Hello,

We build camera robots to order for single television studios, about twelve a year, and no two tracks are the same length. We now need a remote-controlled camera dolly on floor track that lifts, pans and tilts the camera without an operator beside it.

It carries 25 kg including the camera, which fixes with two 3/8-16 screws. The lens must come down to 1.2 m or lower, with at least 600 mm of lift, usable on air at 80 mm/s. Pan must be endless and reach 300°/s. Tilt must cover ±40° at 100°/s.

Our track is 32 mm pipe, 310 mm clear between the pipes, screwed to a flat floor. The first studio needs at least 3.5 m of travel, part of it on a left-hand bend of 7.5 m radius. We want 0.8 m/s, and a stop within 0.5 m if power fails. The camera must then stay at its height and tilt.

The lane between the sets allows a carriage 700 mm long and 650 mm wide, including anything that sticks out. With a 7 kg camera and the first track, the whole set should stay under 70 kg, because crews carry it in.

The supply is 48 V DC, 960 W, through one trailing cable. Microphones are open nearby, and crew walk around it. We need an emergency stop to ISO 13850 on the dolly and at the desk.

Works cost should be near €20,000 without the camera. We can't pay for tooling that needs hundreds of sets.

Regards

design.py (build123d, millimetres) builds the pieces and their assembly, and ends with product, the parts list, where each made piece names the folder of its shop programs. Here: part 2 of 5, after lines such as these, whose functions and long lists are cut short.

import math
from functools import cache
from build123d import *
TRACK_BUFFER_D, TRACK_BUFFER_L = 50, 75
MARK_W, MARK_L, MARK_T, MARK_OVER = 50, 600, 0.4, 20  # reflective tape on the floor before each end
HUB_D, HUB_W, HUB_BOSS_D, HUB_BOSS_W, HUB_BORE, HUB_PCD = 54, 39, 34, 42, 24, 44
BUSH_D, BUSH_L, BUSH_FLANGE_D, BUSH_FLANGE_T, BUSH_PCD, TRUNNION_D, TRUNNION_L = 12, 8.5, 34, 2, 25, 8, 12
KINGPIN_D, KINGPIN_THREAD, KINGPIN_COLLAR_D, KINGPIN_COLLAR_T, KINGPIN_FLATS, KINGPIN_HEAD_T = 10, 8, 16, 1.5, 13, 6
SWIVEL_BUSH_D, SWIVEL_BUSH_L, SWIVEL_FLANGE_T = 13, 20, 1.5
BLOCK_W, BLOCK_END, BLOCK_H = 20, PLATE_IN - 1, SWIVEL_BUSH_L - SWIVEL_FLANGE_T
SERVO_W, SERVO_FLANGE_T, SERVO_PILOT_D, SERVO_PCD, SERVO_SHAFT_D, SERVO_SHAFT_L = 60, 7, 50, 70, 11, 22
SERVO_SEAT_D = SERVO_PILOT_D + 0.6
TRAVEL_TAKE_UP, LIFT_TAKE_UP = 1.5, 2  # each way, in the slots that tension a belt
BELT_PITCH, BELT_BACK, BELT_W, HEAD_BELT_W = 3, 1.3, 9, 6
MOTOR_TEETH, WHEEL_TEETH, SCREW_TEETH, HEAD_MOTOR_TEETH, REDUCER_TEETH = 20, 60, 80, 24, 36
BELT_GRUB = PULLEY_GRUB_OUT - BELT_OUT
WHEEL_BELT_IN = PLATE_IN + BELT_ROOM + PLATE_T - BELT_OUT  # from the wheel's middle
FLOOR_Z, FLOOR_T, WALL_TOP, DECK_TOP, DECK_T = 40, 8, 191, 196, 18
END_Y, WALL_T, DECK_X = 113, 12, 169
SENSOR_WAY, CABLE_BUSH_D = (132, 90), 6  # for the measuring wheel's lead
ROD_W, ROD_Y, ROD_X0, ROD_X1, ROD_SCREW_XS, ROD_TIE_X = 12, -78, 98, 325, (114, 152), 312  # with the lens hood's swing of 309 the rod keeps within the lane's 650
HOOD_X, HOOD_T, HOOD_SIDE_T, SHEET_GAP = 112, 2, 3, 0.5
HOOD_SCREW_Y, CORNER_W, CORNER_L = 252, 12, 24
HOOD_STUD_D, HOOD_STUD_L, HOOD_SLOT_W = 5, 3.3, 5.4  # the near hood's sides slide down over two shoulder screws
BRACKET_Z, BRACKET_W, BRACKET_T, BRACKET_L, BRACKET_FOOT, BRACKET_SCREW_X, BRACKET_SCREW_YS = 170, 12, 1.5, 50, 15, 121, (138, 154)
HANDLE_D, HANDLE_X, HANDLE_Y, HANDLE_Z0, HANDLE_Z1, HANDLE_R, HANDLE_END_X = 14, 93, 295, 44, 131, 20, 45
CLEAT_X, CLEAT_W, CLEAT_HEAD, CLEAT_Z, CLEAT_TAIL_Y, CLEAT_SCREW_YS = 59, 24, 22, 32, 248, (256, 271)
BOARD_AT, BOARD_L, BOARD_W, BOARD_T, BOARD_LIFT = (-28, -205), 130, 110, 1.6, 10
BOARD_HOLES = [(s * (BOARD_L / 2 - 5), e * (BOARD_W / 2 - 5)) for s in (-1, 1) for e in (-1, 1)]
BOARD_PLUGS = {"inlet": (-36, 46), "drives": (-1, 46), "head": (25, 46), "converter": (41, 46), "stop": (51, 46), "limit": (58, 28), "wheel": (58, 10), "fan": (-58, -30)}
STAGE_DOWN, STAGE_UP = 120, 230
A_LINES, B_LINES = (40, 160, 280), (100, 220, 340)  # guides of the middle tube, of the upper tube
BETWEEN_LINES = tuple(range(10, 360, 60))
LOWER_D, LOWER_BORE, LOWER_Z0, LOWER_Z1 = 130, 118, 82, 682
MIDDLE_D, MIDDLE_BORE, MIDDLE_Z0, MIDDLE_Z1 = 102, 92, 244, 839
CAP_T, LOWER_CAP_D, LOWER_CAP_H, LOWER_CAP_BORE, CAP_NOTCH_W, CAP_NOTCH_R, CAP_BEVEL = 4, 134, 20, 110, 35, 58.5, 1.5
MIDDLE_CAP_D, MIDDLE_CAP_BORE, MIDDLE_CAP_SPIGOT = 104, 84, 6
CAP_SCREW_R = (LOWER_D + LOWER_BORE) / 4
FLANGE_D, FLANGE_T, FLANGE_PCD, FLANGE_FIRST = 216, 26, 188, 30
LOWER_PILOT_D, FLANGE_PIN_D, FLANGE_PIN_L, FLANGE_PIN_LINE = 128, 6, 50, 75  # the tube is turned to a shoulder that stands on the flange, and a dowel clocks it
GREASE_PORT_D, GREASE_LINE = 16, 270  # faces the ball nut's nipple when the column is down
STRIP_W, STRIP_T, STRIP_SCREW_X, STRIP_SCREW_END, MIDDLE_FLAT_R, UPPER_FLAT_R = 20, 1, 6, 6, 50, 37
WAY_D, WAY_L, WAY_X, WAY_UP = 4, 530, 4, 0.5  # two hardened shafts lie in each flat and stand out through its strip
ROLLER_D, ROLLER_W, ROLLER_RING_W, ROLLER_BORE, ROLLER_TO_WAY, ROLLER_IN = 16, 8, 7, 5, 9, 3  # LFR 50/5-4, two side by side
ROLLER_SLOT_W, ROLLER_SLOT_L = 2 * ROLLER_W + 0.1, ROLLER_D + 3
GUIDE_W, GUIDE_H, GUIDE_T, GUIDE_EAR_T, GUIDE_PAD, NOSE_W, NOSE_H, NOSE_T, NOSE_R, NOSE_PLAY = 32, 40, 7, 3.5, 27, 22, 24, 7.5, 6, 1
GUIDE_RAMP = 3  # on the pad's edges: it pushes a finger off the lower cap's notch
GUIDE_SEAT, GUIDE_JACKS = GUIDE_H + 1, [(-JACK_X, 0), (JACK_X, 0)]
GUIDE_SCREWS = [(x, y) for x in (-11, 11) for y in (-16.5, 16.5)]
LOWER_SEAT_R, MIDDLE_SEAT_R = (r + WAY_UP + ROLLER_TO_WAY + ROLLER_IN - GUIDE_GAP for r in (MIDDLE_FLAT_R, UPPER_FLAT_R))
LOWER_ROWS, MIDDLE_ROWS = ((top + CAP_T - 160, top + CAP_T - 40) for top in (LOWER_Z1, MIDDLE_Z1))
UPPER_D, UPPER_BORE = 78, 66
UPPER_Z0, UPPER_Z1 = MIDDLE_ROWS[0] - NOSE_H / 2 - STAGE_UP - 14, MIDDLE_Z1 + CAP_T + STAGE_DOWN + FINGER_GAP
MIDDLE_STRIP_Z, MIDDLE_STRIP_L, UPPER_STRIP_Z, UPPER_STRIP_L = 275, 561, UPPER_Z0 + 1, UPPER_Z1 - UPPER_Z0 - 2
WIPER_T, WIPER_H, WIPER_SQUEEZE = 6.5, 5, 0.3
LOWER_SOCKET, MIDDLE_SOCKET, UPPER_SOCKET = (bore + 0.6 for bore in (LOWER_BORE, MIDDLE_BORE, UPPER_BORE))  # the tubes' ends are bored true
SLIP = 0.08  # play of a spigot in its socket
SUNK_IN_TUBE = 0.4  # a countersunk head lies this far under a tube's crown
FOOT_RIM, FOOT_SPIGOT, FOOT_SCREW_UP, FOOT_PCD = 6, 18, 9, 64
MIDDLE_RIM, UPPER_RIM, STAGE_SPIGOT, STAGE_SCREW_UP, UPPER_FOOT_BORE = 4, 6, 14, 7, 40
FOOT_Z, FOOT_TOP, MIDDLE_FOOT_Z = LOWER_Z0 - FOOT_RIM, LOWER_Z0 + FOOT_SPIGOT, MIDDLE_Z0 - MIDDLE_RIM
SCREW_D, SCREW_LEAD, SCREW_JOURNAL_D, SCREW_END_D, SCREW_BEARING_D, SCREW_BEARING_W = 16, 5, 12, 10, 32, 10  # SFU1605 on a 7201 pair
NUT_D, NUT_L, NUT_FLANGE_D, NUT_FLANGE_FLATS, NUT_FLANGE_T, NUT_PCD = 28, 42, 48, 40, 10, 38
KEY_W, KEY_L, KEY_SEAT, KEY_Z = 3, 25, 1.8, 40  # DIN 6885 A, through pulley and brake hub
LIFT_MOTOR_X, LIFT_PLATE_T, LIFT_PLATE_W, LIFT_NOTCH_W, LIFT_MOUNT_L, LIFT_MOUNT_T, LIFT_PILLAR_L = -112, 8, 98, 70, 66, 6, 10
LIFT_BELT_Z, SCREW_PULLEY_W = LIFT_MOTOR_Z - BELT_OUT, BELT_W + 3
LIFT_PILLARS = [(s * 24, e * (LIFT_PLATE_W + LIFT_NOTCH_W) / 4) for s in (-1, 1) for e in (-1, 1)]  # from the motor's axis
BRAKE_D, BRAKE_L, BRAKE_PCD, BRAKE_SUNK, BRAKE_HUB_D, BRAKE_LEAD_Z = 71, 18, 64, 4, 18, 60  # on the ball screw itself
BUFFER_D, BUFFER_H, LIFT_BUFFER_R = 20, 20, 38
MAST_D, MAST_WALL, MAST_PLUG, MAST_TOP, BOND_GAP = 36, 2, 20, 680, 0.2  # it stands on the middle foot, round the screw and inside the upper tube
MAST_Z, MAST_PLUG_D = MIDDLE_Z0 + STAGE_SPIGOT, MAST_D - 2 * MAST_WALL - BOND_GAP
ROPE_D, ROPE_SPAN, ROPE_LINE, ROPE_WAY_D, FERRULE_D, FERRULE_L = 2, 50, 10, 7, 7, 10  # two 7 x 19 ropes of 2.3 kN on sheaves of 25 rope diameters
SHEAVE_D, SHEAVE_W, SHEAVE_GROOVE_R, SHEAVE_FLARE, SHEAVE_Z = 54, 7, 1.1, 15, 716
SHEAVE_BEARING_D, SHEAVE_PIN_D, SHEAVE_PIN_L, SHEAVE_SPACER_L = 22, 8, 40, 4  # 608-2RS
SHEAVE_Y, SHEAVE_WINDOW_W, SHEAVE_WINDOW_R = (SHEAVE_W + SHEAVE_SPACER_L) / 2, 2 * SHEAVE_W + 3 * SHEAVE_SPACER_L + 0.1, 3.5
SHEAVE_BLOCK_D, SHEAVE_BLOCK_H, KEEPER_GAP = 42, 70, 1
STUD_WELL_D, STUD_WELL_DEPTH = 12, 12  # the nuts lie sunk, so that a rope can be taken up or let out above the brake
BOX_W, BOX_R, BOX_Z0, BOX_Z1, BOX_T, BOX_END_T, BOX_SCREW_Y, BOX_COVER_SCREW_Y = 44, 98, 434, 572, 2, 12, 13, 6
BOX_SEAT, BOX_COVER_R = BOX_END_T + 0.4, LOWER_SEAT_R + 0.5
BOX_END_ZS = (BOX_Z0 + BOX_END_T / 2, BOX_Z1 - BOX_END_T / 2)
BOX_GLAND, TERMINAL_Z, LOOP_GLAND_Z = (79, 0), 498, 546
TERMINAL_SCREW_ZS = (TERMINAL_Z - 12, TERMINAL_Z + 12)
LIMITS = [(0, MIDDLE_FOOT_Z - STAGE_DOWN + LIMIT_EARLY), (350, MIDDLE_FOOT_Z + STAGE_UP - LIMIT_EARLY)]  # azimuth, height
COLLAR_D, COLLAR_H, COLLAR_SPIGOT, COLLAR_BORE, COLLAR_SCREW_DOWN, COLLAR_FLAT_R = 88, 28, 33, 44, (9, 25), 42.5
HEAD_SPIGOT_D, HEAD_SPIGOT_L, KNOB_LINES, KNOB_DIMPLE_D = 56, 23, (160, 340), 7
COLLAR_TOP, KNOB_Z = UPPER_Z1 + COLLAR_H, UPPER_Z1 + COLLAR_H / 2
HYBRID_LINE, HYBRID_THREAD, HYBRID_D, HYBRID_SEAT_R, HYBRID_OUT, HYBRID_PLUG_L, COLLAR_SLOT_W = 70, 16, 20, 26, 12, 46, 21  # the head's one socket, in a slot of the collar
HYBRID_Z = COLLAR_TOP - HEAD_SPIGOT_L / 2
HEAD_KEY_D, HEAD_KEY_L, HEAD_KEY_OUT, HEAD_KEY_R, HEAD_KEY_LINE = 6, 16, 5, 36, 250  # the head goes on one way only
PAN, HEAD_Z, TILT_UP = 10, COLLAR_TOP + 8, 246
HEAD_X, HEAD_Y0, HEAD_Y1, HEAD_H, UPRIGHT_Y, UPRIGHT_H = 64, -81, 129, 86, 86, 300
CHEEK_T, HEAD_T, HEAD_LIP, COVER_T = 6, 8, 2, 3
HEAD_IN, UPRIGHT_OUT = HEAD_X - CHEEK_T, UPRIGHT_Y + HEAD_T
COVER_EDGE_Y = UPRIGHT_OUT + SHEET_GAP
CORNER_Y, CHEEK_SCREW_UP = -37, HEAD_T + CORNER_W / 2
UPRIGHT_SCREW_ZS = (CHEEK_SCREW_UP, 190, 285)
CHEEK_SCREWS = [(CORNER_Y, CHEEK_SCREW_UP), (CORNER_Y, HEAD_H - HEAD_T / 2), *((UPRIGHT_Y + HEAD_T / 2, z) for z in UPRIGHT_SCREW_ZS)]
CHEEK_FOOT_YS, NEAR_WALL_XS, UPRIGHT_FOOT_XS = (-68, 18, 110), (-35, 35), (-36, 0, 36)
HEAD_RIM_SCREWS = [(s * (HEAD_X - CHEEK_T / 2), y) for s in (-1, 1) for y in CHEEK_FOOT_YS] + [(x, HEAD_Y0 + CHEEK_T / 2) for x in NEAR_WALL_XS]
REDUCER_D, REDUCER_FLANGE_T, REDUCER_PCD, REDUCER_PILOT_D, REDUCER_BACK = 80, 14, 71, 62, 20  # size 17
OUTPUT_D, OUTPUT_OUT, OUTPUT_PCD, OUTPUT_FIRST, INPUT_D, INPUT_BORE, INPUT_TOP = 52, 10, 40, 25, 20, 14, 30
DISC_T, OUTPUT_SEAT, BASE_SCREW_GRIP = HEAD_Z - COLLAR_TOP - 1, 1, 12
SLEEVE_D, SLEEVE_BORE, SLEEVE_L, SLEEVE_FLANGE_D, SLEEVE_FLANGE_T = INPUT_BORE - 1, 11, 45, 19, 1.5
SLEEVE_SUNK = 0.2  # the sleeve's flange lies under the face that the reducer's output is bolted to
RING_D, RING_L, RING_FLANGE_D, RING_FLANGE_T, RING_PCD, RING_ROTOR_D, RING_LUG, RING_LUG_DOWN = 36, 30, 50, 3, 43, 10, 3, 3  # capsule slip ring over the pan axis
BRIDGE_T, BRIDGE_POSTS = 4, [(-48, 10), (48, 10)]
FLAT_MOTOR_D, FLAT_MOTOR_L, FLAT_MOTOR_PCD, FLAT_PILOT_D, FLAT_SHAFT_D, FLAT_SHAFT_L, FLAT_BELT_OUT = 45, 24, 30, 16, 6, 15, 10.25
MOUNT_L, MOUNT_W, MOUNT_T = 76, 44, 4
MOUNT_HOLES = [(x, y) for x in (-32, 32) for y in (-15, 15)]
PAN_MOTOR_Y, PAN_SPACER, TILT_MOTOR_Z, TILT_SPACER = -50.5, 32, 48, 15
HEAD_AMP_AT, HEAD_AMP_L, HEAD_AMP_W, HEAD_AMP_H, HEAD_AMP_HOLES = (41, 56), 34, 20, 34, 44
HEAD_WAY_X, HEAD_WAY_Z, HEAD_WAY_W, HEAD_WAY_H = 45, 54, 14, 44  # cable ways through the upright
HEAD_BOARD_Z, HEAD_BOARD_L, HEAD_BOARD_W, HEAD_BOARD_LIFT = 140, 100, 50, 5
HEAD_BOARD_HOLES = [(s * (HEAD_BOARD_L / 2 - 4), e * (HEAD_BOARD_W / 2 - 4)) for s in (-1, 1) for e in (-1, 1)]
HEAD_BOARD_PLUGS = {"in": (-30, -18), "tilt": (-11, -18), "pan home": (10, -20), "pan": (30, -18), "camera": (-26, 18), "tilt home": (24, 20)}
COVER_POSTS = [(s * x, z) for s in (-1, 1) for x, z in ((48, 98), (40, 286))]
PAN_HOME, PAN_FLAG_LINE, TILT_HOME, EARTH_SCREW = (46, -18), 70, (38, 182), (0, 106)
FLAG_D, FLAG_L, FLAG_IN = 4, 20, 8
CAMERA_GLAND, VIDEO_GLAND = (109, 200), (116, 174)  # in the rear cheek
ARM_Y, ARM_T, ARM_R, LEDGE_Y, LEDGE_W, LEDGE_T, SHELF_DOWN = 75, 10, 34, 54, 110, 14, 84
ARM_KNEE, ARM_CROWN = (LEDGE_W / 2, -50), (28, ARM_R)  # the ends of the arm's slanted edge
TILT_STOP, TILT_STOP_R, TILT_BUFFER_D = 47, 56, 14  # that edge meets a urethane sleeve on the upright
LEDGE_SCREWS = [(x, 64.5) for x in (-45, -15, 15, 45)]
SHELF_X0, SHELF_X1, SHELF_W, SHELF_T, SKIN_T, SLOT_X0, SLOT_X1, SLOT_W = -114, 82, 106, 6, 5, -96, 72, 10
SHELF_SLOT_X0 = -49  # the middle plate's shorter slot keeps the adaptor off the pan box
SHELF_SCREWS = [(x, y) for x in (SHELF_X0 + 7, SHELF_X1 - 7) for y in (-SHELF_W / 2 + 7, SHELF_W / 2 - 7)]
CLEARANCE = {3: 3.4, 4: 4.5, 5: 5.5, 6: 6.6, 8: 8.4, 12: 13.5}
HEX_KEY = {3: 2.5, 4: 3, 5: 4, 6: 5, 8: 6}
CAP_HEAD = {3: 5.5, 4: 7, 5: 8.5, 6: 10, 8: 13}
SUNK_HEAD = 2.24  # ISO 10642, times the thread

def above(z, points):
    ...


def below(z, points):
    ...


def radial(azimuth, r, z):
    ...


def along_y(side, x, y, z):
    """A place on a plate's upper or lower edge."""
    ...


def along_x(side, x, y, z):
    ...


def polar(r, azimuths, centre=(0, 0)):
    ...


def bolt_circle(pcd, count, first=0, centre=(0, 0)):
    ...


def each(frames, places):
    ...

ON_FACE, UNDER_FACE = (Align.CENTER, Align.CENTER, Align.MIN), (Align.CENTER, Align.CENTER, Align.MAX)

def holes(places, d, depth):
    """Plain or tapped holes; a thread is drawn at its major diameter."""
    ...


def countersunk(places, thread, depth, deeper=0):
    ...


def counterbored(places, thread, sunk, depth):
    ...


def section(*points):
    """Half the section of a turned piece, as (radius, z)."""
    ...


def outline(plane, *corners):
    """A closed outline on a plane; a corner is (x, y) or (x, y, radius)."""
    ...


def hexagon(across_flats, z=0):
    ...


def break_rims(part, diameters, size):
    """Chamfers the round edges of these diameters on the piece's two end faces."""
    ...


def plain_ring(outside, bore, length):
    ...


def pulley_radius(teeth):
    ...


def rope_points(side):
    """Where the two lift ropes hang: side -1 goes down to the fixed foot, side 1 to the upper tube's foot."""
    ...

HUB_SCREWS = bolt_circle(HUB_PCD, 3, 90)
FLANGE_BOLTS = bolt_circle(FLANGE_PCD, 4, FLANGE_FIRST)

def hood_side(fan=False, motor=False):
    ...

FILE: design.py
@cache
def make_motor_side():
    return hood_side(motor=True)


@cache
def make_hood_bracket():
    """Its long leg lies along x on the hood's side, its foot along y on the end wall."""
    t = BRACKET_T
    with BuildPart() as p:
        extrude(outline(Plane.XY, (0, 0, 2 * t), (BRACKET_L, 0), (BRACKET_L, t), (t, t, t), (t, BRACKET_FOOT), (0, BRACKET_FOOT)), BRACKET_W / 2, both=True)
        holes([along_y(1, y - END_Y, t, 0) for y in BRACKET_SCREW_YS], 4, t)  # M3, with room for a welded hood
        holes([along_x(1, t, BRACKET_SCREW_X - HOOD_X, 0)], CLEARANCE[4], t)
    return p.part


@cache
def make_corner_block():
    """Joins a side sheet to a floor, in the near hood and in the pan box."""
    with BuildPart() as p:
        Box(CORNER_W, CORNER_L, CORNER_W)
        holes([Pos(0, CORNER_L / 4, CORNER_W / 2), along_x(1, CORNER_W / 2, -CORNER_L / 4, 0)], 4, CORNER_W)
    return p.part


@cache
def make_handle():
    """A bumper and carrying handle; x across the track, y upward from its two ends."""
    high = HANDLE_Z1 - HANDLE_Z0
    with BuildPart() as p:
        with BuildLine():
            FilletPolyline((-HANDLE_END_X, 0), (-HANDLE_X, 0), (-HANDLE_X, high), (HANDLE_X, high), (HANDLE_X, 0), (HANDLE_END_X, 0), radius=HANDLE_R)
        with BuildSketch(Plane.YZ.offset(-HANDLE_END_X)):
            Circle(HANDLE_D / 2)
        sweep()
        holes(above(HANDLE_D / 2, [(s * CLEAT_X, 0) for s in (-1, 1)]), 4, HANDLE_D)
    return p.part


@cache
def make_handle_cleat():
    """x away from the column and y upward, both from the handle's axis; its tail lies under the floor."""
    r, low, tail, under = CLEAT_HEAD / 2, CLEAT_Z - HANDLE_Z0, CLEAT_TAIL_Y - HANDLE_Y, FLOOR_Z - HANDLE_Z0
    with BuildPart() as p:
        extrude(outline(Plane.XY, (tail, low), (r, low, 4), (r, r, 4), (-r, r, 2), (-r, under), (tail, under)), CLEAT_W / 2, both=True)
        Hole((HANDLE_D + 0.2) / 2)
        holes([along_x(1, r, 0, 0)], CLEARANCE[4], r)
        countersunk([along_y(-1, y - HANDLE_Y, low, 0) for y in CLEAT_SCREW_YS], 5, under - low)
    return p.part


@cache
def make_cable_rod():
    """Holds the trailing cable clear of the wheels. x = 0 is its inner end."""
    with BuildPart() as p:
        Box(ROD_X1 - ROD_X0, ROD_W, ROD_W, align=(Align.MIN, Align.CENTER, Align.MIN))
        holes(above(ROD_W, [(x - ROD_X0, 0) for x in ROD_SCREW_XS]), CLEARANCE[5], ROD_W)
        holes(above(ROD_W, [(ROD_TIE_X - ROD_X0, 0)]), 5, ROD_W)
    return p.part


# ================================================================ column; a tube's own z = 0 is its lower end
def guide_places(lines, seat, rows):
    return [radial(a, seat, z) for a in lines for z in rows]


def strip_screws(length):
    return [(s * STRIP_SCREW_X, y) for s in (-1, 1) for y in (STRIP_SCREW_END, length - STRIP_SCREW_END)]


def flats(places, height):
    """Flats milled across a tube."""
    with Locations(*places):
        Box(LOWER_D, height, 10, align=ON_FACE, mode=Mode.SUBTRACT)


def guide_seats(places):
    """A flat, four tapped holes and a window for the block's nose."""
    flats(places, GUIDE_SEAT)
    with BuildSketch(*[Plane(at) for at in places]) as windows:
        RectangleRounded(NOSE_W + NOSE_PLAY, NOSE_H + NOSE_PLAY, NOSE_R)
    extrude(windows.sketch, -7, mode=Mode.SUBTRACT)
    holes(each(places, above(0, GUIDE_SCREWS)), 3, 7)


def way_places(strips, length):
    """The middles of the two shafts under each of these strips; a place's z runs along its shaft."""
    return each(strips, [along_y(1, s * WAY_X, length / 2, WAY_UP) for s in (-1, 1)])


def way_grooves(strips, length):
    """Ball-milled seats for the shafts, and the strips' tapped holes."""
    r, end = WAY_D / 2, WAY_L / 2
    with BuildPart(mode=Mode.PRIVATE) as groove:
        Cylinder(r, WAY_L)
        with Locations((0, 0, -end), (0, 0, end)):
            Sphere(r)
    with Locations(*way_places(strips, length)):
        add(groove.part, mode=Mode.SUBTRACT)
    holes(each(strips, above(0, strip_screws(length))), 3, 6)


@cache
def make_column_flange():
    """Bonded on the lower tube's pilot, under its shoulder."""
    bore = LOWER_PILOT_D + 0.1
    with BuildPart() as p:
        Cylinder(FLANGE_D / 2, FLANGE_T, align=ON_FACE)
        Hole(bore / 2)
        break_rims(p, [FLANGE_D], 1)
        break_rims(p, [bore], 0.3)
        holes(above(FLANGE_T, FLANGE_BOLTS), CLEARANCE[12], FLANGE_T)
        holes([radial(FLANGE_PIN_LINE, FLANGE_D / 2, FLANGE_T / 2)], FLANGE_PIN_D, FLANGE_PIN_L)
    return p.part


@cache
def make_lower_tube():
    with BuildPart() as p:
        Cylinder(LOWER_PILOT_D / 2, DECK_TOP + FLANGE_T - LOWER_Z0, align=ON_FACE)
        with Locations((0, 0, LOWER_Z1 - LOWER_Z0)):
            Cylinder(LOWER_D / 2, LOWER_Z1 - DECK_TOP - FLANGE_T, align=UNDER_FACE)
        Hole(LOWER_BORE / 2)
        break_rims(p, [LOWER_PILOT_D], 0.5)
        holes(below(0, [(0, 0)]), LOWER_SOCKET, FOOT_SPIGOT + 1)
        guide_seats(guide_places(A_LINES, LOWER_SEAT_R, [z - LOWER_Z0 for z in LOWER_ROWS]))
        box_seats = guide_places([0], LOWER_SEAT_R, [z - LOWER_Z0 for z in BOX_END_ZS])
        flats(box_seats, BOX_SEAT)
        holes(each(box_seats, above(0, [(-BOX_SCREW_Y, 0), (BOX_SCREW_Y, 0)])), 4, 7)
        holes([radial(a, LOWER_D / 2, z - LOWER_Z0) for a, z in LIMITS], 8, 8)
        holes([radial(FLANGE_PIN_LINE, LOWER_PILOT_D / 2, DECK_TOP + FLANGE_T / 2 - LOWER_Z0)], FLANGE_PIN_D, 8)
        holes([radial(GREASE_LINE, LOWER_PILOT_D / 2, MIDDLE_FOOT_Z - STAGE_DOWN - NUT_FLANGE_T / 2 - LOWER_Z0)], GREASE_PORT_D, 8)
        countersunk([radial(a, LOWER_PILOT_D / 2, FOOT_SCREW_UP) for a in BETWEEN_LINES], 5, 8, SUNK_IN_TUBE)
        holes(above(LOWER_Z1 - LOWER_Z0, polar(CAP_SCREW_R, BETWEEN_LINES[::2])), 3, 9)
    return p.part


@cache
def make_middle_tube():
    length = MIDDLE_Z1 - MIDDLE_Z0
    with BuildPart() as p:
        Cylinder(MIDDLE_D / 2, length, align=ON_FACE)
        Hole(MIDDLE_BORE / 2)
        holes(below(0, [(0, 0)]), MIDDLE_SOCKET, STAGE_SPIGOT + 1)
        holes(above(length, [(0, 0)]), MIDDLE_SOCKET, MIDDLE_CAP_SPIGOT + WIPER_H + 1)
        flats(guide_places(A_LINES, MIDDLE_FLAT_R, [length / 2]), length)
        guide_seats(guide_places(B_LINES, MIDDLE_SEAT_R, [z - MIDDLE_Z0 for z in MIDDLE_ROWS]))
        way_grooves(guide_places(A_LINES, MIDDLE_FLAT_R, [MIDDLE_STRIP_Z - MIDDLE_Z0]), MIDDLE_STRIP_L)
        countersunk([radial(a, MIDDLE_D / 2, STAGE_SCREW_UP) for a in BETWEEN_LINES], 4, 7, SUNK_IN_TUBE)
    return p.part


@cache
def make_upper_tube():
    length = UPPER_Z1 - UPPER_Z0
    with BuildPart() as p:
        Cylinder(UPPER_D / 2, length, align=ON_FACE)
        Hole(UPPER_BORE / 2)
        holes(below(0, [(0, 0)]), UPPER_SOCKET, STAGE_SPIGOT + 1)
        holes(above(length, [(0, 0)]), UPPER_SOCKET, COLLAR_SPIGOT + 1)
        flats(guide_places(B_LINES, UPPER_FLAT_R, [length / 2]), length)
        way_grooves(guide_places(B_LINES, UPPER_FLAT_R, [UPPER_STRIP_Z - UPPER_Z0]), UPPER_STRIP_L)
        countersunk(guide_places(A_LINES, UPPER_D / 2, [STAGE_SCREW_UP]), 4, 7, SUNK_IN_TUBE)
        countersunk(guide_places(BETWEEN_LINES, UPPER_D / 2, [length - down for down in COLLAR_SCREW_DOWN]), 4, 7, SUNK_IN_TUBE)
    return p.part


def guide_strip(length):
    """Stainless strip, screwed at its ends and bonded between them; its slots hold the two shafts endwise."""
    with BuildPart() as p:
        with BuildSketch():
            Rectangle(STRIP_W, length, align=(Align.CENTER, Align.MIN))
            with Locations([(s * WAY_X, length / 2) for s in (-1, 1)]):
                SlotCenterToCenter(WAY_L, WAY_D + 0.3, rotation=90, mode=Mode.SUBTRACT)
        extrude(amount=STRIP_T)
        holes(above(STRIP_T, strip_screws(length)), CLEARANCE[3], STRIP_T)
    return p.part


@cache
def make_middle_strip():
    return guide_strip(MIDDLE_STRIP_L)


@cache
def make_upper_strip():
    return guide_strip(UPPER_STRIP_L)


@cache
def make_guide_block():
    """z = 0 faces its seat. The nose reaches through the tube's wall and holds two grooved rollers, which take side load and pan torque alike; its cheeks touch their inner rings only."""
    with BuildPart() as p:
        with BuildSketch():
            RectangleRounded(GUIDE_W, GUIDE_PAD, GUIDE_RAMP + 1)
        extrude(amount=GUIDE_T)
        chamfer(p.edges().group_by(Axis.Z)[-1], GUIDE_RAMP)
        with BuildSketch():
            RectangleRounded(GUIDE_W, GUIDE_H, 3)
        extrude(amount=GUIDE_EAR_T)
        with BuildSketch():
            RectangleRounded(NOSE_W, NOSE_H, NOSE_R)
        extrude(amount=-NOSE_T)
        with BuildSketch(Plane.XY.offset(-NOSE_T)):
            RectangleRounded(ROLLER_SLOT_W, ROLLER_SLOT_L, 2.5)
        extrude(amount=NOSE_T - ROLLER_IN + ROLLER_D / 2 + 0.5, mode=Mode.SUBTRACT)
        holes([along_x(1, NOSE_W / 2, 0, -ROLLER_IN)], ROLLER_BORE, NOSE_W)
        holes(above(GUIDE_EAR_T, GUIDE_SCREWS), CLEARANCE[3], GUIDE_EAR_T)
        holes(above(GUIDE_T, GUIDE_JACKS), 3, GUIDE_T)
    return p.part


@cache
def make_wiper():
    """x = 0 presses on the strip, and its notches on the shafts."""
    with BuildPart() as p:
        with BuildSketch():
            Rectangle(WIPER_T, STRIP_W, align=(Align.MIN, Align.CENTER))
            with Locations([(WAY_UP - STRIP_T + WIPER_SQUEEZE, s * WAY_X) for s in (-1, 1)]):
                Circle(WAY_D / 2 - WIPER_SQUEEZE, mode=Mode.SUBTRACT)
        extrude(amount=WIPER_H)
    return p.part


@cache
def make_lower_cap():
    """z = 0 lies on the tube's end. Three notches let the middle tube's guide blocks pass."""
    with BuildPart() as p:
        with Locations((0, 0, CAP_T)):
            Cylinder(LOWER_CAP_D / 2, LOWER_CAP_H, align=UNDER_FACE)
        holes(below(CAP_T - LOWER_CAP_H, [(0, 0)]), LOWER_D + 0.6, LOWER_CAP_H - CAP_T)
        break_rims(p, [LOWER_CAP_D], 0.5)
        with BuildSketch():
            Circle(LOWER_CAP_BORE / 2)
            with Locations([Rot(0, 0, a) * Pos(CAP_NOTCH_R, 0) for a in B_LINES]):
                RectangleRounded(20, CAP_NOTCH_W, 3.5, align=(Align.MAX, Align.CENTER))
        extrude(amount=CAP_T, mode=Mode.SUBTRACT)
        chamfer(p.faces().sort_by(Axis.Z)[-1].inner_wires()[0].edges(), CAP_BEVEL)
        holes(above(CAP_T, polar(CAP_SCREW_R, BETWEEN_LINES[::2])), CLEARANCE[3], CAP_T)
    return p.part


@cache
def make_middle_cap():
    with BuildPart() as p:
        Cylinder(MIDDLE_CAP_D / 2, CAP_T, align=ON_FACE)
        Cylinder((MIDDLE_SOCKET - SLIP) / 2, MIDDLE_CAP_SPIGOT, align=UNDER_FACE)
        Hole(MIDDLE_CAP_BORE / 2)
        break_rims(p, [MIDDLE_CAP_D, MIDDLE_SOCKET - SLIP], 0.5)
    return p.part


@cache
def make_column_foot():
    """Closes the lower tube and holds the ball screw's bearings. z = 0 is its underside."""
    with BuildPart() as p:
        Cylinder(LOWER_PILOT_D / 2, FOOT_RIM, align=ON_FACE)
        Cylinder((LOWER_SOCKET - SLIP) / 2, FOOT_RIM + FOOT_SPIGOT, align=ON_FACE)
        Hole(SCREW_BEARING_D / 2 - 3)
        holes(below(0, [(0, 0)]), SCREW_BEARING_D, 2 * SCREW_BEARING_W)
        break_rims(p, [LOWER_SOCKET - SLIP, SCREW_BEARING_D], 0.5)
        holes(below(0, bolt_circle(FOOT_PCD, 4, 45)), 5, 12)
        holes(above(FOOT_RIM + FOOT_SPIGOT, polar(LIFT_BUFFER_R, B_LINES)), 6, 14)
        holes(below(0, rope_points(-1)), STUD_WELL_D, STUD_WELL_DEPTH)
        holes(below(0, rope_points(-1)), CLEARANCE[4], FOOT_RIM + FOOT_SPIGOT)
        holes([radial(a, (LOWER_SOCKET - SLIP) / 2, FOOT_RIM + FOOT_SCREW_UP) for a in BETWEEN_LINES], 5, 12)
    return p.part


@cache
def make_middle_foot():
    """Carries the ball nut, and the mast on its plug. z = 0 is its underside."""
    high = MIDDLE_RIM + STAGE_SPIGOT
    with BuildPart() as p:
        Cylinder(MIDDLE_D / 2, MIDDLE_RIM, align=ON_FACE)
        Cylinder((MIDDLE_SOCKET - SLIP) / 2, high, align=ON_FACE)
        break_rims(p, [MIDDLE_SOCKET - SLIP], 0.5)
        Cylinder(MAST_PLUG_D / 2, high + MAST_PLUG, align=ON_FACE)
        Hole((NUT_D + 0.2) / 2)
        break_rims(p, [MAST_PLUG_D, NUT_D + 0.2], 0.5)
        holes(below(0, bolt_circle(NUT_PCD, 4, 45)), 5, high - 4)
        holes(below(0, rope_points(-1)), ROPE_WAY_D, high)
        holes([radial(a, (MIDDLE_SOCKET - SLIP) / 2, MIDDLE_RIM + STAGE_SCREW_UP) for a in BETWEEN_LINES], 4, 10)
    return p.part


@cache
def make_upper_foot():
    """Hangs on the ropes' ferrules; their fixed legs and the mast pass it freely, the sheave block doesn't. z = 0 is its underside."""
    high = UPPER_RIM + STAGE_SPIGOT
    with BuildPart() as p:
        Cylinder(UPPER_D / 2, UPPER_RIM, align=ON_FACE)
        Cylinder((UPPER_SOCKET - SLIP) / 2, high, align=ON_FACE)
        Hole(UPPER_FOOT_BORE / 2)
        break_rims(p, [UPPER_SOCKET - SLIP], 0.5)
        holes(below(0, rope_points(-1)), ROPE_WAY_D, high)
        holes(below(0, rope_points(1)), CLEARANCE[4], high)  # a rope's stud passes
        holes([radial(a, (UPPER_SOCKET - SLIP) / 2, UPPER_RIM + STAGE_SCREW_UP) for a in A_LINES], 4, 10)
    return p.part


@cache
def make_mast():
    return plain_ring(MAST_D, MAST_D - 2 * MAST_WALL, MAST_TOP - MAST_Z)


@cache
def make_sheave_block():
    """z = 0 stands on the mast. The window's top keeps the ropes in their grooves."""
    pin = SHEAVE_Z - MAST_TOP
    with BuildPart() as p:
        Cylinder(SHEAVE_BLOCK_D / 2, SHEAVE_BLOCK_H, align=ON_FACE)
        Cylinder(MAST_PLUG_D / 2, MAST_PLUG, align=UNDER_FACE)
        break_rims(p, [SHEAVE_BLOCK_D, MAST_PLUG_D], 1)
        with BuildSketch(Plane.YZ):
            with Locations((0, pin)):
                RectangleRounded(SHEAVE_WINDOW_W, SHEAVE_D + 2 * KEEPER_GAP, SHEAVE_WINDOW_R)
        extrude(amount=SHEAVE_BLOCK_D, both=True, mode=Mode.SUBTRACT)
        holes([along_y(1, 0, SHEAVE_BLOCK_D / 2, pin)], SHEAVE_PIN_D, SHEAVE_BLOCK_D)
    return p.part


@cache
def make_sheave():
    flare, seat = math.radians(SHEAVE_FLARE), SHEAVE_BEARING_D - 0.01  # M7
    apex = (ROPE_SPAN - ROPE_D) / 2 + SHEAVE_GROOVE_R * (1 - 1 / math.sin(flare))
    mouth = (SHEAVE_D - apex) * math.tan(flare)
    with BuildPart() as p:
        Cylinder(SHEAVE_D / 2, SHEAVE_W)
        Hole(seat / 2)
        break_rims(p, [seat], 0.3)
        revolve(outline(Plane.XZ, (apex, 0, SHEAVE_GROOVE_R), (SHEAVE_D, -mouth), (SHEAVE_D, mouth)), Axis.Z, mode=Mode.SUBTRACT)
    return p.part


BRAKE_SCREWS = bolt_circle(BRAKE_PCD, 3, 90)


@cache
def make_lift_motor_plate():
    """Takes the screw's thrust through the bearings' outer rings, and carries brake and motor mount; the motor stands in its fork. z = 0 is its underside."""
    tip, throat, w, notch = LIFT_MOTOR_X - LIFT_MOUNT_L / 2, LIFT_MOTOR_X + LIFT_MOUNT_L / 2 + LIFT_TAKE_UP, LIFT_PLATE_W / 2, LIFT_NOTCH_W / 2
    half = [(w, w, 24), (tip, w, 4), (tip, notch, 4), (throat, notch, 8)]
    with BuildPart() as p:
        extrude(outline(Plane.XY, *half, *[(x, -y, r) for x, y, r in reversed(half)]), LIFT_PLATE_T)
        Hole(SCREW_BEARING_D / 2 - 3)
        holes(above(LIFT_PLATE_T, rope_points(-1)), STUD_WELL_D, LIFT_PLATE_T)  # for the ropes' studs, and a box spanner on their nuts
        holes(each([Pos(LIFT_MOTOR_X, 0)], above(LIFT_PLATE_T, LIFT_PILLARS)), 5, LIFT_PLATE_T)
        holes(above(LIFT_PLATE_T, BRAKE_SCREWS), 3, LIFT_PLATE_T)
        countersunk(below(0, bolt_circle(FOOT_PCD, 4, 45)), 5, LIFT_PLATE_T)
    return p.part


@cache
def make_lift_motor_mount():
    """Its slots tension the belt, and its screws face the hatch."""
    with BuildPart() as p:
        with BuildSketch():
            RectangleRounded(LIFT_MOUNT_L, LIFT_PLATE_W, 4)
            Circle(SERVO_SEAT_D / 2, mode=Mode.SUBTRACT)
            with Locations(LIFT_PILLARS):
                SlotCenterToCenter(2 * LIFT_TAKE_UP, CLEARANCE[5], mode=Mode.SUBTRACT)
        extrude(amount=LIFT_MOUNT_T)
        holes(above(LIFT_MOUNT_T, bolt_circle(SERVO_PCD, 4, 45)), 4, LIFT_MOUNT_T)
    return p.part


def box_end(gland):
    """x from the column's axis."""
    y, x = BOX_W / 2 - BOX_T - SHEET_GAP, BOX_R - BOX_T
    with BuildPart() as p:
        extrude(outline(Plane.XY, (LOWER_SEAT_R, -y), (x, -y, BOX_T), (x, y, BOX_T), (LOWER_SEAT_R, y)), BOX_END_T / 2, both=True)
        counterbored([along_x(1, x, s * BOX_SCREW_Y, 0) for s in (-1, 1)], 4, x - LOWER_SEAT_R - 26, x)
        holes([along_x(1, x, s * BOX_COVER_SCREW_Y, 0) for s in (-1, 1)], 3, 7)
        if gland:
            holes(above(BOX_END_T / 2, [BOX_GLAND]), 16, BOX_END_T)
    return p.part


@cache
def make_box_top():
    return box_end(gland=False)


@cache
def make_box_bottom():
    return box_end(gland=True)


BOX_COVER_SCREWS = [(s * BOX_COVER_SCREW_Y, z) for s in (-1, 1) for z in BOX_END_ZS]


@cache
def make_box_cover():
    """x from the column's axis, z from its lower edge."""
    y, t, x0 = BOX_W / 2, BOX_T, BOX_COVER_R
    with BuildPart() as p:
        extrude(outline(Plane.XY, (x0, -y), (BOX_R, -y, 2 * t), (BOX_R, y, 2 * t), (x0, y), (x0, y - t), (BOX_R - t, y - t, t), (BOX_R - t, t - y, t), (x0, t - y)), BOX_Z1 - BOX_Z0)
        holes([along_x(1, BOX_R, y, z - BOX_Z0) for y, z in BOX_COVER_SCREWS + [(0, z) for z in TERMINAL_SCREW_ZS]], CLEARANCE[3], t)
        holes([along_y(1, BOX_GLAND[0], BOX_W / 2, LOOP_GLAND_Z - BOX_Z0)], 12.4, t)
    return p.part


HEAD_KEY_AT = polar(HEAD_KEY_R, [HEAD_KEY_LINE])

@cache
def make_collar():
    """Plugs the upper tube and takes the head's spigot. z = 0 lies on the tube's end."""
    mid = COLLAR_H / 2
    with BuildPart() as p:
        Cylinder(COLLAR_D / 2, COLLAR_H, align=ON_FACE)
        Cylinder((UPPER_SOCKET - SLIP) / 2, COLLAR_SPIGOT, align=UNDER_FACE)
        Hole(COLLAR_BORE / 2)
        holes(above(COLLAR_H, [(0, 0)]), HEAD_SPIGOT_D, HEAD_SPIGOT_L + 1)
        break_rims(p, [COLLAR_D, HEAD_SPIGOT_D, UPPER_SOCKET - SLIP], 0.5)
        flats(guide_places(KNOB_LINES, COLLAR_FLAT_R, [mid]), COLLAR_H)
        holes(guide_places(KNOB_LINES, COLLAR_FLAT_R, [mid]), 8, 18)
        with BuildSketch(Plane(radial(HYBRID_LINE, 0, COLLAR_H))):
            SlotCenterToCenter(2 * (COLLAR_TOP - HYBRID_Z), COLLAR_SLOT_W, rotation=90)
        extrude(amount=COLLAR_D, mode=Mode.SUBTRACT)
        holes(above(COLLAR_H, HEAD_KEY_AT), HEAD_KEY_D, HEAD_KEY_L - HEAD_KEY_OUT + 2)
        holes(guide_places(BETWEEN_LINES, (UPPER_SOCKET - SLIP) / 2, [-down for down in COLLAR_SCREW_DOWN]), 4, 12)
    return p.part


# ================================================================ head
OUTPUT_SCREWS = bolt_circle(OUTPUT_PCD, 4, OUTPUT_FIRST)
REDUCER_SCREWS = bolt_circle(REDUCER_PCD, 6)
PAN_POSTS = [(x, PAN_MOTOR_Y + y) for x, y in MOUNT_HOLES]
HEAD_AMP_SCREWS = [(s * HEAD_AMP_AT[0], HEAD_AMP_AT[1] + e * HEAD_AMP_HOLES / 2) for s in (-1, 1) for e in (-1, 1)]
HEAD_CORNER_X = HEAD_IN - CORNER_W / 2
HEAD_CORNER_FEET = [(s * HEAD_CORNER_X, CORNER_Y - CORNER_L / 2) for s in (-1, 1)]
UPRIGHT_FEET = [(x, UPRIGHT_Y + HEAD_T / 2) for x in UPRIGHT_FOOT_XS]
LID_SCREWS = [(x, HEAD_Y0 + CHEEK_T / 2) for x in NEAR_WALL_XS]
RING_SCREWS = bolt_circle(RING_PCD, 3, 90)


@cache
def make_head_base():
    """The head's spigot, bolted to the pan reducer's output. z = 0 lies on the collar."""
    spigot = HEAD_SPIGOT_D - 0.06
    with BuildPart() as p:
        Cylinder(COLLAR_D / 2, DISC_T, align=ON_FACE)
        Cylinder(spigot / 2, HEAD_SPIGOT_L, align=UNDER_FACE)
        Hole(8)
        holes(above(DISC_T, [(0, 0)]), OUTPUT_D + 0.05, OUTPUT_SEAT)
        holes(above(DISC_T - OUTPUT_SEAT, [(0, 0)]), SLEEVE_FLANGE_D, SLEEVE_FLANGE_T + SLEEVE_SUNK)
        break_rims(p, [COLLAR_D, spigot], 0.5)
        socket = [radial(HYBRID_LINE, HYBRID_SEAT_R, HYBRID_Z - COLLAR_TOP)]
        flats(socket, HEAD_SPIGOT_L)
        holes(socket, HYBRID_THREAD, 13)
        holes(socket, HYBRID_THREAD - 1.5, HYBRID_SEAT_R)
        with Locations(*below(0, HEAD_KEY_AT)):
            CounterSinkHole((HEAD_KEY_D + 0.2) / 2, HEAD_KEY_D / 2 + 1.5, DISC_T, 90)
        counterbored(below(-HEAD_SPIGOT_L, OUTPUT_SCREWS), 5, HEAD_SPIGOT_L + DISC_T - OUTPUT_SEAT - BASE_SCREW_GRIP, HEAD_SPIGOT_L + DISC_T)
        with Locations(*guide_places(KNOB_LINES, HEAD_SPIGOT_D / 2, [-COLLAR_H / 2])):
            CounterSinkHole(1.5, KNOB_DIMPLE_D / 2, 4.5, 90)  # the knobs' cones carry the pan torque without play
        holes(guide_places([PAN_FLAG_LINE], COLLAR_D / 2, [DISC_T / 2]), FLAG_D, FLAG_IN)
    return p.part


@cache
def make_cable_sleeve():
    """Keeps the slip ring's leads off the pan reducer's fast hollow shaft, and holds its rotor by a slot. z = 0 is the top of its flange, which is bonded into the head base."""
    with BuildPart() as p:
        Cylinder(SLEEVE_D / 2, SLEEVE_L, align=ON_FACE)
        Cylinder((SLEEVE_FLANGE_D - 0.1) / 2, SLEEVE_FLANGE_T, align=UNDER_FACE)
        Hole(SLEEVE_BORE / 2)
        break_rims(p, [SLEEVE_BORE], 0.4)
        with Locations((0, 0, SLEEVE_L)):
            Box(SLEEVE_FLANGE_D, RING_LUG + 0.2, RING_LUG + 1, align=UNDER_FACE, mode=Mode.SUBTRACT)
    return p.part


@cache
def make_slip_ring_bridge():
    (x, y), r = BRIDGE_POSTS[1], RING_FLANGE_D / 2
    with BuildPart() as p:
        extrude(outline(Plane.XY, (-r, -r, 10), (r, -r, 10), (x + 6, y - 6, 4), (x + 6, r, 4), (-x - 6, r, 4), (-x - 6, y - 6, 4)), BRIDGE_T)
        Hole(SLEEVE_D / 2 + 1.5)
        holes(above(BRIDGE_T, BRIDGE_POSTS), CLEARANCE[4], BRIDGE_T)
        holes(above(BRIDGE_T, RING_SCREWS), 3, BRIDGE_T)
    return p.part


@cache
def make_head_floor():
    """Bare aluminium; the walls stand in its rebate."""
    with BuildPart() as p:
        with Locations((0, HEAD_Y0)):
            Box(2 * HEAD_X, HEAD_Y1 - HEAD_Y0, HEAD_LIP, align=(Align.CENTER, Align.MIN, Align.MIN))
        with Locations((0, HEAD_Y0 + CHEEK_T)):
            Box(2 * HEAD_IN, HEAD_Y1 - COVER_T - HEAD_Y0 - CHEEK_T, HEAD_T, align=(Align.CENTER, Align.MIN, Align.MIN))
        Hole((REDUCER_PILOT_D + 0.05) / 2)
        holes(above(HEAD_T, REDUCER_SCREWS + PAN_POSTS + BRIDGE_POSTS), 4, HEAD_T)
        holes(above(HEAD_T, HEAD_AMP_SCREWS), 3, HEAD_T)
        holes(above(HEAD_T, [PAN_HOME]), 8, HEAD_T)
        holes(below(0, HEAD_RIM_SCREWS), CLEARANCE[3], HEAD_LIP)
        countersunk(below(0, HEAD_CORNER_FEET + UPRIGHT_FEET), 4, HEAD_T)
    return p.part


def cheek(gland):
    """The L that forms the front or the back of box and upright; x along the head's y, y upward."""
    with BuildPart() as p:
        extrude(outline(Plane.XY, (HEAD_Y0, HEAD_LIP), (HEAD_Y1, HEAD_LIP), (HEAD_Y1, UPRIGHT_H, 2 * COVER_T), (UPRIGHT_Y, UPRIGHT_H), (UPRIGHT_Y, HEAD_H), (HEAD_Y0, HEAD_H)), CHEEK_T)
        holes(above(CHEEK_T, CHEEK_SCREWS), CLEARANCE[4], CHEEK_T)
        holes([along_y(-1, y, HEAD_LIP, CHEEK_T / 2) for y in CHEEK_FOOT_YS], 3, 9)
        if gland:
            holes(above(CHEEK_T, [CAMERA_GLAND, VIDEO_GLAND]), 12, CHEEK_T)
    return p.part


@cache
def make_front_cheek():
    return cheek(gland=False)


@cache
def make_rear_cheek():
    return cheek(gland=True)


@cache
def make_head_wall():
    with BuildPart() as p:
        with Locations((0, HEAD_LIP)):
            Box(2 * HEAD_IN, HEAD_H - HEAD_T - HEAD_LIP, CHEEK_T, align=(Align.CENTER, Align.MIN, Align.MIN))
        holes([along_y(side, x, z, CHEEK_T / 2) for x in NEAR_WALL_XS for side, z in ((-1, HEAD_LIP), (1, HEAD_H - HEAD_T))], 3, 9)
    return p.part


@cache
def make_head_lid():
    with BuildPart() as p:
        with Locations((0, HEAD_Y0)):
            Box(2 * HEAD_IN, UPRIGHT_Y - HEAD_Y0, HEAD_T, align=(Align.CENTER, Align.MIN, Align.MIN))
        holes(above(HEAD_T, LID_SCREWS), CLEARANCE[3], HEAD_T)
        holes([along_x(s, s * HEAD_IN, CORNER_Y, HEAD_T / 2) for s in (-1, 1)], 4, 10)
    return p.part


TILT_POSTS = [(x, TILT_MOTOR_Z + y) for x, y in MOUNT_HOLES]
HEAD_BOARD_POSTS = [(x, HEAD_BOARD_Z + y) for x, y in HEAD_BOARD_HOLES]
ARM_LEAN = math.atan2(ARM_KNEE[0] - ARM_CROWN[0], ARM_CROWN[1] - ARM_KNEE[1])
ARM_EDGE_R = ARM_KNEE[0] * math.cos(ARM_LEAN) + ARM_KNEE[1] * math.sin(ARM_LEAN)
TILT_STOP_LINE = TILT_STOP + math.degrees(ARM_LEAN - math.acos((ARM_EDGE_R + TILT_BUFFER_D / 2) / TILT_STOP_R))
TILT_STOPS = polar(TILT_STOP_R, [TILT_STOP_LINE, 180 - TILT_STOP_LINE], (0, TILT_UP))


@cache
def make_upright():
    """Carries the tilt drive. y is the height above the box's underside; z = 0 faces the camera."""
    with BuildPart() as p:
        with BuildSketch():
            with Locations((0, HEAD_T)):
                Rectangle(2 * HEAD_IN, UPRIGHT_H - HEAD_T, align=(Align.CENTER, Align.MIN))
            with Locations([(s * HEAD_WAY_X, HEAD_WAY_Z) for s in (-1, 1)]):
                SlotOverall(HEAD_WAY_H, HEAD_WAY_W, rotation=90, mode=Mode.SUBTRACT)
        extrude(amount=HEAD_T)
        holes(above(HEAD_T, [(0, TILT_UP)]), REDUCER_PILOT_D + 0.05, HEAD_T)
        holes(above(HEAD_T, [(0, TILT_MOTOR_Z)]), FLAT_MOTOR_D + 3, HEAD_T)
        holes(above(HEAD_T, bolt_circle(REDUCER_PCD, 6, 0, (0, TILT_UP)) + TILT_POSTS + COVER_POSTS), 4, HEAD_T)
        holes(above(HEAD_T, HEAD_BOARD_POSTS), 3, HEAD_T)
        holes(above(HEAD_T, [EARTH_SCREW]), 5, HEAD_T)
        holes(above(HEAD_T, TILT_STOPS), 6, HEAD_T)
        holes(above(HEAD_T, [TILT_HOME]), 8, HEAD_T)
        holes([along_x(s, s * HEAD_IN, z, HEAD_T / 2) for s in (-1, 1) for z in UPRIGHT_SCREW_ZS], 4, 10)
        holes([along_y(-1, x, HEAD_T, HEAD_T / 2) for x in UPRIGHT_FOOT_XS], 4, 12)
    return p.part


@cache
def make_upright_cover():
    """x along the head's y, y upward."""
    t = COVER_T
    with BuildPart() as p:
        extrude(outline(Plane.XY, (HEAD_Y1, HEAD_LIP), (HEAD_Y1, UPRIGHT_H, 2 * t), (COVER_EDGE_Y, UPRIGHT_H), (COVER_EDGE_Y, UPRIGHT_H - t), (HEAD_Y1 - t, UPRIGHT_H - t, t), (HEAD_Y1 - t, HEAD_LIP)), HEAD_IN - SHEET_GAP, both=True)
        holes([along_x(1, HEAD_Y1, z, x) for x, z in COVER_POSTS], CLEARANCE[4], t)
    return p.part


FLAT_MOTOR_SCREWS = bolt_circle(FLAT_MOTOR_PCD, 3)


@cache
def make_motor_mount():
    """For pan and tilt alike; the motor lies on z = 0. Its slots tension the belt."""
    with BuildPart() as p:
        with BuildSketch():
            RectangleRounded(MOUNT_L, MOUNT_W + 2, 4)
            Circle(FLAT_PILOT_D / 2 + 0.15, mode=Mode.SUBTRACT)
            with Locations(MOUNT_HOLES):
                SlotCenterToCenter(2, CLEARANCE[4], rotation=90, mode=Mode.SUBTRACT)
        extrude(amount=MOUNT_T)
        countersunk(above(MOUNT_T, FLAT_MOTOR_SCREWS), 3, MOUNT_T)
    return p.part


@cache
def make_cradle_arm():
    """Hangs on the tilt reducer's output; z = 0 faces the upright, and the ledge stands toward the camera."""
    low = -SHELF_DOWN - LEDGE_T
    half = [(LEDGE_W / 2, low), (*ARM_KNEE, 20), (*ARM_CROWN, 22)]
    with BuildPart() as p:
        extrude(outline(Plane.XY, *half, *[(-c[0], *c[1:]) for c in reversed(half)]), ARM_T)
        with Locations((0, low)):
            Box(LEDGE_W, LEDGE_T, ARM_Y + ARM_T - LEDGE_Y, align=(Align.CENTER, Align.MIN, Align.MIN))
        holes(below(0, [(0, 0)]), OUTPUT_D + 0.05, OUTPUT_SEAT)
        holes(above(ARM_T, OUTPUT_SCREWS), CLEARANCE[5], ARM_T)
        holes([along_y(1, x, -SHELF_DOWN, ARM_Y + ARM_T - y) for x, y in LEDGE_SCREWS], 5, LEDGE_T)
    return p.part


def camera_plate(thickness, corner_holes, tab=False):
    """Slotted along the lens axis, so that the camera slides to balance."""
    slot_x0 = SHELF_SLOT_X0 if tab else SLOT_X0
    with BuildPart() as p:
        with BuildSketch():
            with Locations(((SHELF_X0 + SHELF_X1) / 2, 0)):
                RectangleRounded(SHELF_X1 - SHELF_X0, SHELF_W, 3)
            if tab:
                Rectangle(LEDGE_W, ARM_Y - 0.5, align=(Align.CENTER, Align.MIN))
            with Locations(((slot_x0 + SLOT_X1) / 2, 0)):
                SlotCenterToCenter(SLOT_X1 - slot_x0 - 4, SLOT_W, mode=Mode.SUBTRACT)
        extrude(amount=thickness)
        holes(above(thickness, SHELF_SCREWS), corner_holes, thickness)
        if tab:
            holes(above(thickness, LEDGE_SCREWS), CLEARANCE[5], thickness)
    return p.part


@cache
def make_shelf():
    return camera_plate(SHELF_T, CLEARANCE[4], tab=True)


@cache
def make_lower_plate():
    return camera_plate(SKIN_T, CLEARANCE[4])


@cache
def make_upper_plate():
    return camera_plate(SKIN_T, 4)


def bare_board(length, width, mounting, pegs=()):
    with BuildPart() as p:
        Box(length, width, BOARD_T, align=ON_FACE)
        holes(above(BOARD_T, mounting), 3.2, BOARD_T)
        if pegs:
            holes(above(BOARD_T, pegs), 3, BOARD_T)
    return p.part


@cache
def make_control_board():
    pegs = [(BOARD_PLUGS[plug][0] + s * x, BOARD_PLUGS[plug][1] - 2.3) for plug, x in (("inlet", 16.55), ("drives", 13.7)) for s in (-1, 1)]  # Mega-Fit, 10 and 8 ways
    return bare_board(BOARD_L, BOARD_W, BOARD_HOLES, pegs)


@cache
def make_head_board():
    pegs = [(x + aside, y + math.copysign(1.7, y)) for plug, (x, y) in HEAD_BOARD_PLUGS.items() if "home" not in plug for aside in ((-3.85, 3.85) if plug == "in" else (0,))]  # Micro-Fit
    return bare_board(HEAD_BOARD_L, HEAD_BOARD_W, HEAD_BOARD_HOLES, pegs)


# ================================================================ bought parts, to their catalogue sizes
@cache
def make_screw(standard):
    """The origin lies under the head (on the top face of countersunk and set screws); the shank points down."""
    kind, size = standard.split()
    d, length = map(int, size[1:].split("x"))
    with BuildPart() as p:
        Cylinder(d / 2, length, align=UNDER_FACE)
        if kind == "ISO4762":
            Cylinder(CAP_HEAD[d] / 2, d, align=ON_FACE)
            extrude(hexagon(HEX_KEY[d], d), -d / 2, mode=Mode.SUBTRACT)
        elif kind == "ISO7380":
            revolve(section((0, 0), (0.95 * d, 0), (0.95 * d, 0.08 * d), (0.8 * d, 0.3 * d), (0.42 * d, 0.55 * d), (0, 0.55 * d)), Axis.Z)
            extrude(hexagon(0.62 * d, 0.55 * d), -d / 3, mode=Mode.SUBTRACT)
        elif kind == "ISO10642":
            Cone(d / 2, SUNK_HEAD * d / 2, (SUNK_HEAD - 1) * d / 2, align=UNDER_FACE)
            extrude(hexagon(0.62 * d), -0.44 * d, mode=Mode.SUBTRACT)
        elif kind == "ISO4026":
            extrude(hexagon(d / 2), -d / 2, mode=Mode.SUBTRACT)
        elif kind == "ISO4017":
            extrude(hexagon(1.5 * d), 0.625 * d)
    return p.part


@cache
def make_nut(thread, across_flats, height):
    with BuildPart() as p:
        extrude(hexagon(across_flats), height)
        Hole(thread / 2)
    return p.part


@cache
def make_dome_nut():
    with BuildPart() as p:
        extrude(hexagon(13), 6.4)
        Cylinder(6.15, 9.8, align=ON_FACE)
        with Locations((0, 0, 9.8)):
            Sphere(6.15, 0, 90, align=ON_FACE)
        holes(below(0, [(0, 0)]), 8, 9.6)
    return p.part


@cache
def make_ring(outside, bore, length):
    """Washers, bearing rings and sleeves."""
    return plain_ring(outside, bore, length)


@cache
def make_dowel(d, length):
    with BuildPart() as p:
        Cylinder(d / 2, length, align=ON_FACE)
        break_rims(p, [d], d / 10)
    return p.part


@cache
def make_spacer(thread, length):
    """A hexagon pillar with a stud below and a tapped hole above."""
    with BuildPart() as p:
        extrude(hexagon(thread * 1.5 + 1), length)
        Cylinder(thread / 2, 6, align=UNDER_FACE)
        holes(above(length, [(0, 0)]), thread, min(length - 0.5, 9))
    return p.part


@cache
def make_shoulder_screw():
    """ISO 7379, 8 x 12 with M6; the origin is the shoulder's end."""
    with BuildPart() as p:
        revolve(section((0, -11), (3, -11), (3, 0), (TRUNNION_D / 2, 0), (TRUNNION_D / 2, TRUNNION_L), (6.5, TRUNNION_L), (6.5, TRUNNION_L + 5), (6, TRUNNION_L + 5.5), (0, TRUNNION_L + 5.5)), Axis.Z)
        extrude(hexagon(4, TRUNNION_L + 5.5), -3, mode=Mode.SUBTRACT)
    return p.part


@cache
def make_hood_stud():
    """A low shoulder screw with M4; the origin is the shoulder's end."""
    top = HOOD_STUD_L + 2.5
    with BuildPart() as p:
        revolve(section((0, -8), (2, -8), (2, 0), (HOOD_STUD_D / 2, 0), (HOOD_STUD_D / 2, HOOD_STUD_L), (4, HOOD_STUD_L), (4, top - 1), (3, top), (0, top)), Axis.Z)
        extrude(hexagon(2.5, top), -2, mode=Mode.SUBTRACT)
    return p.part


@cache
def make_guide_roller():
    """Its inner ring is the wider one, and its outer ring has a round groove for the shaft."""
    with BuildPart() as p:
        Cylinder(ROLLER_D / 2, ROLLER_RING_W)
        Cylinder(ROLLER_BORE / 2 + 1.5, ROLLER_W)
        Torus(ROLLER_TO_WAY + 0.05, WAY_D / 2 + 0.05, mode=Mode.SUBTRACT)
        Hole(ROLLER_BORE / 2)
    return p.part


@cache
def make_track_buffer():
    with BuildPart() as p:
        Cylinder(TRACK_BUFFER_D / 2, TRACK_BUFFER_L, align=ON_FACE)
        holes(below(0, [(0, 0)]), 8, 16)
    return p.part


@cache
def make_end_mark():
    with BuildPart() as p:
        Box(MARK_W, MARK_L, MARK_T, align=ON_FACE)
    return p.part


@cache
def make_swivel_bush():
    with BuildPart() as p:
        Cylinder(SWIVEL_BUSH_D / 2 + 0.015, BLOCK_H, align=UNDER_FACE)
        Cylinder(8, SWIVEL_FLANGE_T, align=ON_FACE)
        Hole(KINGPIN_D / 2)
    return p.part


@cache
def make_buffer():
    with BuildPart() as p:
        Cylinder(BUFFER_D / 2, BUFFER_H, align=ON_FACE)
        Cylinder(3, 10, align=UNDER_FACE)
    return p.part


@cache
def make_gland(thread):
    across, high, bore, length = {12: (15, 22, 7, 8), 16: (19, 25, 10, BOX_END_T)}[thread]
    with BuildPart() as p:
        Cylinder(thread / 2, length, align=UNDER_FACE)
        extrude(hexagon(across), 3.5)
        revolve(section((0, 0), (thread / 2, 0), (thread / 2, 5.5), (across * 0.555, 5.5), (across * 0.555, high - 5), (thread / 2, high), (0, high)), Axis.Z)
        Hole(bore / 2)
    return p.part


@cache
def make_cable_bush():
    """Rubber, pushed into a plain hole; z = 0 lies on the wall."""
    r = CABLE_BUSH_D / 2
    with BuildPart() as p:
        revolve(section((1.8, 1.5), (r + 1.5, 1.5), (r + 1.5, 0), (r + 0.2, 0), (r + 0.2, -9), (r - 0.3, -10), (1.8, -10)), Axis.Z)
    return p.part


@cache
def make_servo(length):
    """A 60 mm brushless servo: flange on z = 0, body below, leads from a boss on its +y side."""
    with BuildPart() as p:
        with BuildSketch():
            RectangleRounded(SERVO_W, SERVO_W, 5)
        extrude(amount=-SERVO_FLANGE_T)
        Cylinder(SERVO_W / 2 - 1, length, align=UNDER_FACE)
        Cylinder(SERVO_PILOT_D / 2, 2.5, align=ON_FACE)
        with Locations((0, SERVO_W / 2 - 2, 12 - length)):
            Box(18, 12, 18)
        holes(above(2.5, [(0, 0)]), SERVO_SHAFT_D + 0.1, 42.6)
        holes(above(0, bolt_circle(SERVO_PCD, 4, 45)), CLEARANCE[4], SERVO_FLANGE_T)
    return p.part


@cache
def make_motor_shaft(d, length, inside):
    """With a flat on +x for the pulley's set screw."""
    with BuildPart() as p:
        Cylinder(d / 2, length, align=ON_FACE)
        Cylinder(d / 2, inside, align=UNDER_FACE)
        with Locations((d / 2 - 0.5, 0, 3)):
            Box(1, d, length, align=(Align.MIN, Align.CENTER, Align.MIN), mode=Mode.SUBTRACT)
    return p.part


@cache
def make_can(d, length):
    """The brake or the encoder on a motor's back."""
    with BuildPart() as p:
        Cylinder(d / 2, length, align=UNDER_FACE)
        chamfer(p.edges().sort_by(Axis.Z)[0], 1)
    return p.part


@cache
def make_flat_motor():
    with BuildPart() as p:
        Cylinder(FLAT_MOTOR_D / 2, FLAT_MOTOR_L, align=UNDER_FACE)
        Cylinder(FLAT_PILOT_D / 2, 2, align=ON_FACE)
        holes(above(2, [(0, 0)]), FLAT_SHAFT_D + 0.1, 22.1)
        holes(above(0, FLAT_MOTOR_SCREWS), 3, 7)
    return p.part


def toothed(teeth):
    with BuildSketch() as sketch:
        Circle(pulley_radius(teeth))
        with PolarLocations(pulley_radius(teeth) - 0.3, teeth):
            Circle(0.9, mode=Mode.SUBTRACT)
    return sketch.sketch


@cache
def make_pulley(teeth, bore, belt, hub=0):
    """Flanged, z = 0 in the belt's middle. Its set screw lies along +x: in the hub, or between two teeth."""
    half = belt / 2 + 0.5
    with BuildPart() as p:
        extrude(toothed(teeth), half, both=True)
        with Locations((0, 0, half + 0.5), (0, 0, -half - 0.5)):
            Cylinder(pulley_radius(teeth) + 2.5, 1)
        if hub:
            with Locations((0, 0, -half - 1)):
                Cylinder(bore / 2 + 5, hub, align=UNDER_FACE)
        Hole(bore / 2)
        holes([along_x(1, 40, 0, BELT_GRUB if hub else 0)], 4 if hub else 3, 40)
    return p.part


@cache
def make_wheel_pulley():
    """z = 0 lies on the hub; the hub's boss centres it."""
    mid = WHEEL_BELT_IN - HUB_W / 2
    high = mid + BELT_W / 2 + 1
    with BuildPart() as p:
        Cylinder(HUB_D / 2 - 0.5, high, align=ON_FACE)
        extrude(Pos(0, 0, mid) * toothed(WHEEL_TEETH), BELT_W / 2 + 1, both=True)
        Hole(HUB_BOSS_D / 2 + 0.03)
        counterbored(above(high, [(x, y) for x, y in HUB_SCREWS]), 4, high - 8, high)
    return p.part


def keyed_bore(length):
    """For the ball screw's end; the keyway lies along +x."""
    Hole(SCREW_END_D / 2)
    Box(SCREW_END_D / 2 + KEY_W - KEY_SEAT + 0.2, KEY_W, 2 * length, align=(Align.MIN, Align.CENTER, Align.CENTER), mode=Mode.SUBTRACT)


@cache
def make_screw_pulley():
    """Flanged, z = 0 in the belt's middle."""
    half = SCREW_PULLEY_W / 2
    with BuildPart() as p:
        extrude(toothed(SCREW_TEETH), half - 1, both=True)
        with Locations((0, 0, half - 0.5), (0, 0, 0.5 - half)):
            Cylinder(pulley_radius(SCREW_TEETH) + 2.5, 1)
        keyed_bore(SCREW_PULLEY_W)
    return p.part


@cache
def make_brake():
    """z = 0 is its mounting face."""
    with BuildPart() as p:
        Cylinder(BRAKE_D / 2, BRAKE_L, align=UNDER_FACE)
        Hole(BRAKE_HUB_D / 2 + 0.1)
        counterbored(below(-BRAKE_L, BRAKE_SCREWS), 3, BRAKE_SUNK, BRAKE_L)
    return p.part
